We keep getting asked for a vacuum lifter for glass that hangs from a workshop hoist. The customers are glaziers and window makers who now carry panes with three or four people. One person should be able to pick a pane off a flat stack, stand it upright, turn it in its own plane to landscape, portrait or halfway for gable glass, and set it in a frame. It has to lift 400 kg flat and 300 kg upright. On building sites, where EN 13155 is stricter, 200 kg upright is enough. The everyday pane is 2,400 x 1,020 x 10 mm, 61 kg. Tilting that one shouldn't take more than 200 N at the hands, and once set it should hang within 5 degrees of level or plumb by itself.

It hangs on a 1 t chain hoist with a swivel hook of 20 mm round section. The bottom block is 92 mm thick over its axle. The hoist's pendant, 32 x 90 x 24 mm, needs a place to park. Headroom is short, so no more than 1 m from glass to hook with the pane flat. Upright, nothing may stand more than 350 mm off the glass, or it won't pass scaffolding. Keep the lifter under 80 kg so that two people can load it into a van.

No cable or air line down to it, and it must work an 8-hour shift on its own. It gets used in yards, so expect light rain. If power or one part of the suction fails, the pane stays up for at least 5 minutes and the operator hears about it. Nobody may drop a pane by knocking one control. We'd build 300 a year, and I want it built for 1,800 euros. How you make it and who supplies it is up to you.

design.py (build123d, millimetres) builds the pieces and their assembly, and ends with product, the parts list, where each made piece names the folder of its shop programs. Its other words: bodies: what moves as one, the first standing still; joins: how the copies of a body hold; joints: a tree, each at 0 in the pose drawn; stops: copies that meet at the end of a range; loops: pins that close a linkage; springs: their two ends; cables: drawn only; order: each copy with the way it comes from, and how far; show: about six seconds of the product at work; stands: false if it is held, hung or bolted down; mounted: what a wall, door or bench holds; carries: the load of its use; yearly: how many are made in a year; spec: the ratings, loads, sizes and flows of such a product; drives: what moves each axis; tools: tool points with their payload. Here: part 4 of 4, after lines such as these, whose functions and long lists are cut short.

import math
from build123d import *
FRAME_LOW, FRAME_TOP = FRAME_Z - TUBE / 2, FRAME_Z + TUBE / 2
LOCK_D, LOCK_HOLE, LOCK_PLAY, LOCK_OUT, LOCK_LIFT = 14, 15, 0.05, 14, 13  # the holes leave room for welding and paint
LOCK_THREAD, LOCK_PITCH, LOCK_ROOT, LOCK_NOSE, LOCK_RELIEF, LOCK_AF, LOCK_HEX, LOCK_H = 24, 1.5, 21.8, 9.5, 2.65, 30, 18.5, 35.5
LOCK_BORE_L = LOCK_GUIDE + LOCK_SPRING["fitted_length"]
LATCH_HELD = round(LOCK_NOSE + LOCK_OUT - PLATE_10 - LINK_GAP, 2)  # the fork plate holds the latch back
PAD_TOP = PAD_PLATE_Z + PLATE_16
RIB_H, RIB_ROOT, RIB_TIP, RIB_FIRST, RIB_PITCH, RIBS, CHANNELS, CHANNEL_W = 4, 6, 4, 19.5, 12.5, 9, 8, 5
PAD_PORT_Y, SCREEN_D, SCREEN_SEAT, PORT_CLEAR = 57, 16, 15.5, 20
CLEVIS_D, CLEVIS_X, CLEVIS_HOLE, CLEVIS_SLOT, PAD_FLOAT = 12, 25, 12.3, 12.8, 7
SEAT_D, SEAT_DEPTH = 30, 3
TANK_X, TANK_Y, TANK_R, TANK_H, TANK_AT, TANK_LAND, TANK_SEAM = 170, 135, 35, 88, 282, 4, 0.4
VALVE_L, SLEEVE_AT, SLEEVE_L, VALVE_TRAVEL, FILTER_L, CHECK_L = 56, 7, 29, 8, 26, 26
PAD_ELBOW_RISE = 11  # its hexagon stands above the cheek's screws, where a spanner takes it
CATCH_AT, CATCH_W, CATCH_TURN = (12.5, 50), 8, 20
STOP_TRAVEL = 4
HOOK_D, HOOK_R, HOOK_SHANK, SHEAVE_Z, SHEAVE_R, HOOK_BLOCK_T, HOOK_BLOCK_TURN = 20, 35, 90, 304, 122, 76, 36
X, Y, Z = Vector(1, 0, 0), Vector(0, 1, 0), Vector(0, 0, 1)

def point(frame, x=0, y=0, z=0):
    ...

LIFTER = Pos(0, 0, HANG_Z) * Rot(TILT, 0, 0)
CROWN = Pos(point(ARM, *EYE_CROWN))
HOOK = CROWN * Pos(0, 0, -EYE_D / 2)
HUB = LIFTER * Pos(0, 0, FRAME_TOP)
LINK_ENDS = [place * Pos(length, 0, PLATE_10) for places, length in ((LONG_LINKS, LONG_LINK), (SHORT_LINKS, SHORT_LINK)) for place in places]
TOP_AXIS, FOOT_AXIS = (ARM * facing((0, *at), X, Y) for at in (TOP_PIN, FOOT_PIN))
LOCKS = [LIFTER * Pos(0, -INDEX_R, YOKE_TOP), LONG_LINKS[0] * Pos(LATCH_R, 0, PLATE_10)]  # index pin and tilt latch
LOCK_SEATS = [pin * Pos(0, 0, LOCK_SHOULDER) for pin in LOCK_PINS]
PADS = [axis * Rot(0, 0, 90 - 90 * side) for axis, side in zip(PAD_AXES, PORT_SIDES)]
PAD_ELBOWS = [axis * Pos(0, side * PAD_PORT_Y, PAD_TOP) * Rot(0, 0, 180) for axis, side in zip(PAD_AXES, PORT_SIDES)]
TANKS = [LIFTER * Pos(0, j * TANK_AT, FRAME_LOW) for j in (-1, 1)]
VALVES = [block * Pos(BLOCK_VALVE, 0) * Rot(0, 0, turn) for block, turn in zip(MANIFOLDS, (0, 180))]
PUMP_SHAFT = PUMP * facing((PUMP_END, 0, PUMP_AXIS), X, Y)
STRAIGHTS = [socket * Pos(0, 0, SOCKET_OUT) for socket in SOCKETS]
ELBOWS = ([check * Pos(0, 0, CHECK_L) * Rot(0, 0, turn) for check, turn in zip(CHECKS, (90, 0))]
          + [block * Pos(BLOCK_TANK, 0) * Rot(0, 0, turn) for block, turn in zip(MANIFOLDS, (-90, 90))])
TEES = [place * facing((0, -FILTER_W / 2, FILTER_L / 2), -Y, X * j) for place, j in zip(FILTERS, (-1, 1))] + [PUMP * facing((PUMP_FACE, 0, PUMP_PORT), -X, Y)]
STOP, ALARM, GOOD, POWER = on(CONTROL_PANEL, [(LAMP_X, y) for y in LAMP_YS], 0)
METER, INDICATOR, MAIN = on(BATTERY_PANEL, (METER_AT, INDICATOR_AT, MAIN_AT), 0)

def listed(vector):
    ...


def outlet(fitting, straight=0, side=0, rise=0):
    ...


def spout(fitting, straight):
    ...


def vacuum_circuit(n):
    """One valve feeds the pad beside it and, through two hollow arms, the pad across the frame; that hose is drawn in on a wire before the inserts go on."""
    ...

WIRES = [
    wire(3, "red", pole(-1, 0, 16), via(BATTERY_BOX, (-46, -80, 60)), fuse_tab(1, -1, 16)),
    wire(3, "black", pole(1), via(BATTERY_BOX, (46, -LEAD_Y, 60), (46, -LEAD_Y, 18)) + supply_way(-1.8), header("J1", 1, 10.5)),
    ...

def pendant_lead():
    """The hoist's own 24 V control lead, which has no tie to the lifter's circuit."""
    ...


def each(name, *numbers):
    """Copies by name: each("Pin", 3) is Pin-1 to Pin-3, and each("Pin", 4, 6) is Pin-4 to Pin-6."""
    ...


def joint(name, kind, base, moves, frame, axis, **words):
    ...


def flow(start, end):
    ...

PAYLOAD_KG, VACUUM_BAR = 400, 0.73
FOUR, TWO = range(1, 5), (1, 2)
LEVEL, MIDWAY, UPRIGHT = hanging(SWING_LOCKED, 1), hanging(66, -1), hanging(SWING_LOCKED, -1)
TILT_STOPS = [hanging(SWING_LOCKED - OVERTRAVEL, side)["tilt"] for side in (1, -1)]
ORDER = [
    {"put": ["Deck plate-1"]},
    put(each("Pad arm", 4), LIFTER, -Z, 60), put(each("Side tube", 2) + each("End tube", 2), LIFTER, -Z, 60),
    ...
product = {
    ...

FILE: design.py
    "joints": [
        joint("swivel", "hinge", "crane", "hook", HOOK, Z, range=[-180, 180], holds_by="hand"),
        joint("rock", "hinge", "hook", "arm", CROWN, X, slack=True),  # the eye in the hook
        # The tilt is measured at the short links, whose 159 degrees take the pane from level to upright: 1 degree off plumb with this pane, 3 with 300 kg.
        # With the bushes' friction the hand gives 75 N m at most with this pane, which is 175 N on the ring, and 265 N m with 300 kg, or 265 N at the edge of a pane 2 m wide.
        # At the two locks the weight leaves 15 and 4 N m (46 and 106 N m with 300 kg), which is less than the friction, so the latch pulls out freely.
        # The latch holds the tilt at both ends, and the hand only between them
        joint("tilt", "hinge", "arm", "short link 1", FOOT_AXIS, -Z, range=TILT_STOPS, holds_by="hand"),
        joint("yoke pin", "hinge", "short link 1", "yoke", LINK_ENDS[2], Z),
        joint("foot pin", "hinge", "arm", "short link 2", FOOT_AXIS, Z),
        *[joint(f"{bar} pin", "hinge", "arm", bar, TOP_AXIS, Z) for bar in ("latch link", "long link")],
        joint("rotate", "hinge", "yoke", "frame", HUB, Z, after={"index": LOCK_LIFT}, holds_by=["Lock pin-1", "Deck plate-1"]),
        joint("index", "slide", "yoke", "index pin", LOCKS[0], Z, range=[0, LOCK_LIFT]),
        # The latch drops in at the level lock as well as at the upright one
        joint("latch", "slide", "latch link", "tilt latch", LOCKS[1], Z, range=[-LATCH_HELD, round(LOCK_LIFT - LATCH_HELD, 2)], after={"tilt": UPRIGHT["tilt"]}),
        *[joint(f"float {k}", "slide", "frame", f"pad {k}", PADS[k - 1], Z, range=[0, PAD_FLOAT]) for k in FOUR],
        # Release takes two actions at each valve: the thumb presses the catch, and only then does the sleeve slide.
        *[joint(f"catch {k}", "hinge", "frame", f"catch {k}", VALVES[k - 1] * Pos(0, *CATCH_AT), X, range=[0, CATCH_TURN], holds_by=[f"Valve catch-{k}", f"Slide valve-{k}"]) for k in TWO],
        *[joint(f"release {k}", "slide", "frame", f"sleeve {k}", VALVES[k - 1], Z, range=[0, VALVE_TRAVEL], after={f"catch {k}": CATCH_TURN},
                holds_by=[f"Valve sleeve-{k}", f"Valve catch-{k}"]) for k in TWO],
        joint("stop", "slide", "frame", "stop cap", STOP, -Z, range=[0, STOP_TRAVEL], holds_by=["Stop cap-1", "Stop button-1"]),
        joint("main switch", "hinge", "frame", "main knob", MAIN, Z, range=[0, 90], holds_by=["Main knob-1", "Main switch-1"]),
        joint("pump", "hinge", "frame", "pump rotor", PUMP_SHAFT, Z),
    ],
    "loops": [{"between": [bar, "yoke"], "at": listed(point(end)), "axis": listed(X)} for bar, end in zip(("latch link", "long link", "short link 2"), LINK_ENDS[:2] + LINK_ENDS[3:])],
    # The pump's is the only motor: the crane lifts, and the operator tilts and turns the pane by the ring.
    # One head sucks at a time: 10 cm2 at -0.68 bar on a 2.5 mm eccentric asks 0.17 N m to restart, or 0.21 N m with losses.
    "drives": [{"joint": "pump", "by": ["Vacuum pump-1", "Pump rotor-1"], "rated": 0.09, "peak": 0.25, "speed": 18000}],
    "stops": [{"joint": "tilt", "at": tilt, "between": ["Latch link-1", "Stop screw-1"]} for tilt in TILT_STOPS],
    "springs": [*[{"copy": copy, "from": [body, listed(point(seat))], "to": [base, listed(point(lock, z=LOCK_BORE_L - LOCK_NOSE))]}
                  for copy, body, base, seat, lock in zip(("Index spring-1", "Latch spring-1"), ("index pin", "tilt latch"), ("yoke", "latch link"), LOCK_SEATS, LOCKS)],
                *[{"copy": f"Pad spring-{k}", "from": [f"pad {k}", listed(point(pad, z=PAD_TOP - SEAT_DEPTH))], "to": ["frame", listed(point(pad, z=FRAME_LOW))]}
                  for k, pad in enumerate(PADS, 1)]],

    # Supply: one 12 V rail from the 18 Ah battery, through the 10 A main fuse and the main switch, on 1.5 mm2 to J1 of the relay board.
    # Pump, 3.5 A: relay K1, its own 5 A fuse on J2, leads on J3. All else on the board draws 0.3 A through the resettable fuse F1.
    # Pump switches, on the tanks' side of the slide valves: J10 and J11. Either runs the pump from -0.68 to -0.73 bar.
    # Vacuum switches, on the pads' side, 30 mA each: three-core leads on J5 and J6. Each holds its relay, K2 or K3, in while its pads are below -0.65 bar.
    # The stop button on J4 breaks the coils of K1 and of the power watch K4, which also drops with a blown fuse, a loose plug, the main switch or a battery under 10.8 V.
    # The green lamp on J8 needs K2, K3 and K4 in. If K2 or K3 is out, the alarm on J7 is fed 12 V; if K4 is out, it is fed from the second rail,
    # the 9 V back-up cell on J14: 20 mA, for 20 hours. The alarm returns through the load switches on J12 and J13, so it is silent while no pad holds.
    # Power lamp on J9. Voltmeter and charge indicator: behind the main switch.
    # The lifter carries no mains: parked, it takes 13.8 V 2 A from a loose charger through the charge socket, between the main fuse and the main switch.
    "cables": [*vacuum_circuit(0), *vacuum_circuit(1), *WIRES, pendant_lead()],
    "order": ORDER,
    "show": [
        {"move": {"pump": 720}, "light": True, "seconds": 0.4, "steady": True},
        {"move": {**MIDWAY, "swivel": HOOK_BLOCK_TURN}, "seconds": 0.9, "steady": True},
        {"move": UPRIGHT, "seconds": 0.7, "steady": True},
        {"move": {"latch": -LATCH_HELD, "index": LOCK_LIFT}, "seconds": 0.3},
        {"move": {"rotate": 90}, "seconds": 1.3},
        {"move": {"index": 0, "latch": 0}, "seconds": 0.3},
        {"move": MIDWAY, "seconds": 0.7, "steady": True},
        {"move": LEVEL, "seconds": 1.1, "steady": True},
        {"move": {"latch": -LATCH_HELD, "catch 1": CATCH_TURN, "catch 2": CATCH_TURN}, "seconds": 0.2},
        {"move": {"release 1": VALVE_TRAVEL, "release 2": VALVE_TRAVEL}, "seconds": 0.2},
    ],
    "carries": [{"on": each("Pad plate", 4), "newtons": round(9.81 * PAYLOAD_KG)}],
    "tools": [{"on": "Hub-1", "at": listed(point(LIFTER)), "payload_kg": PAYLOAD_KG}],
    "stands": False,
    "mounted": ["Hook block-1"],
    "spec": {"grams": 69000, "volts": 12, "watts": 45,
             "loads": [{"in": shell, "bar": VACUUM_BAR} for shell in each("Tank shell", 2)],
             # The hoses join these three passages into one, from a pad to its tank and the pump
             "flows": [flow(point(PADS[0], 0, PAD_PORT_Y, RIB_H + 1), outlet(PAD_ELBOWS[0], rise=PAD_ELBOW_RISE)[0]),
                       flow(outlet(TEES[0], side=1)[0], outlet(ELBOWS[0])[0]),
                       flow(point(TANKS[0], z=TANK_H / 4), spout(STRAIGHTS[0], 0)[0])]},
}
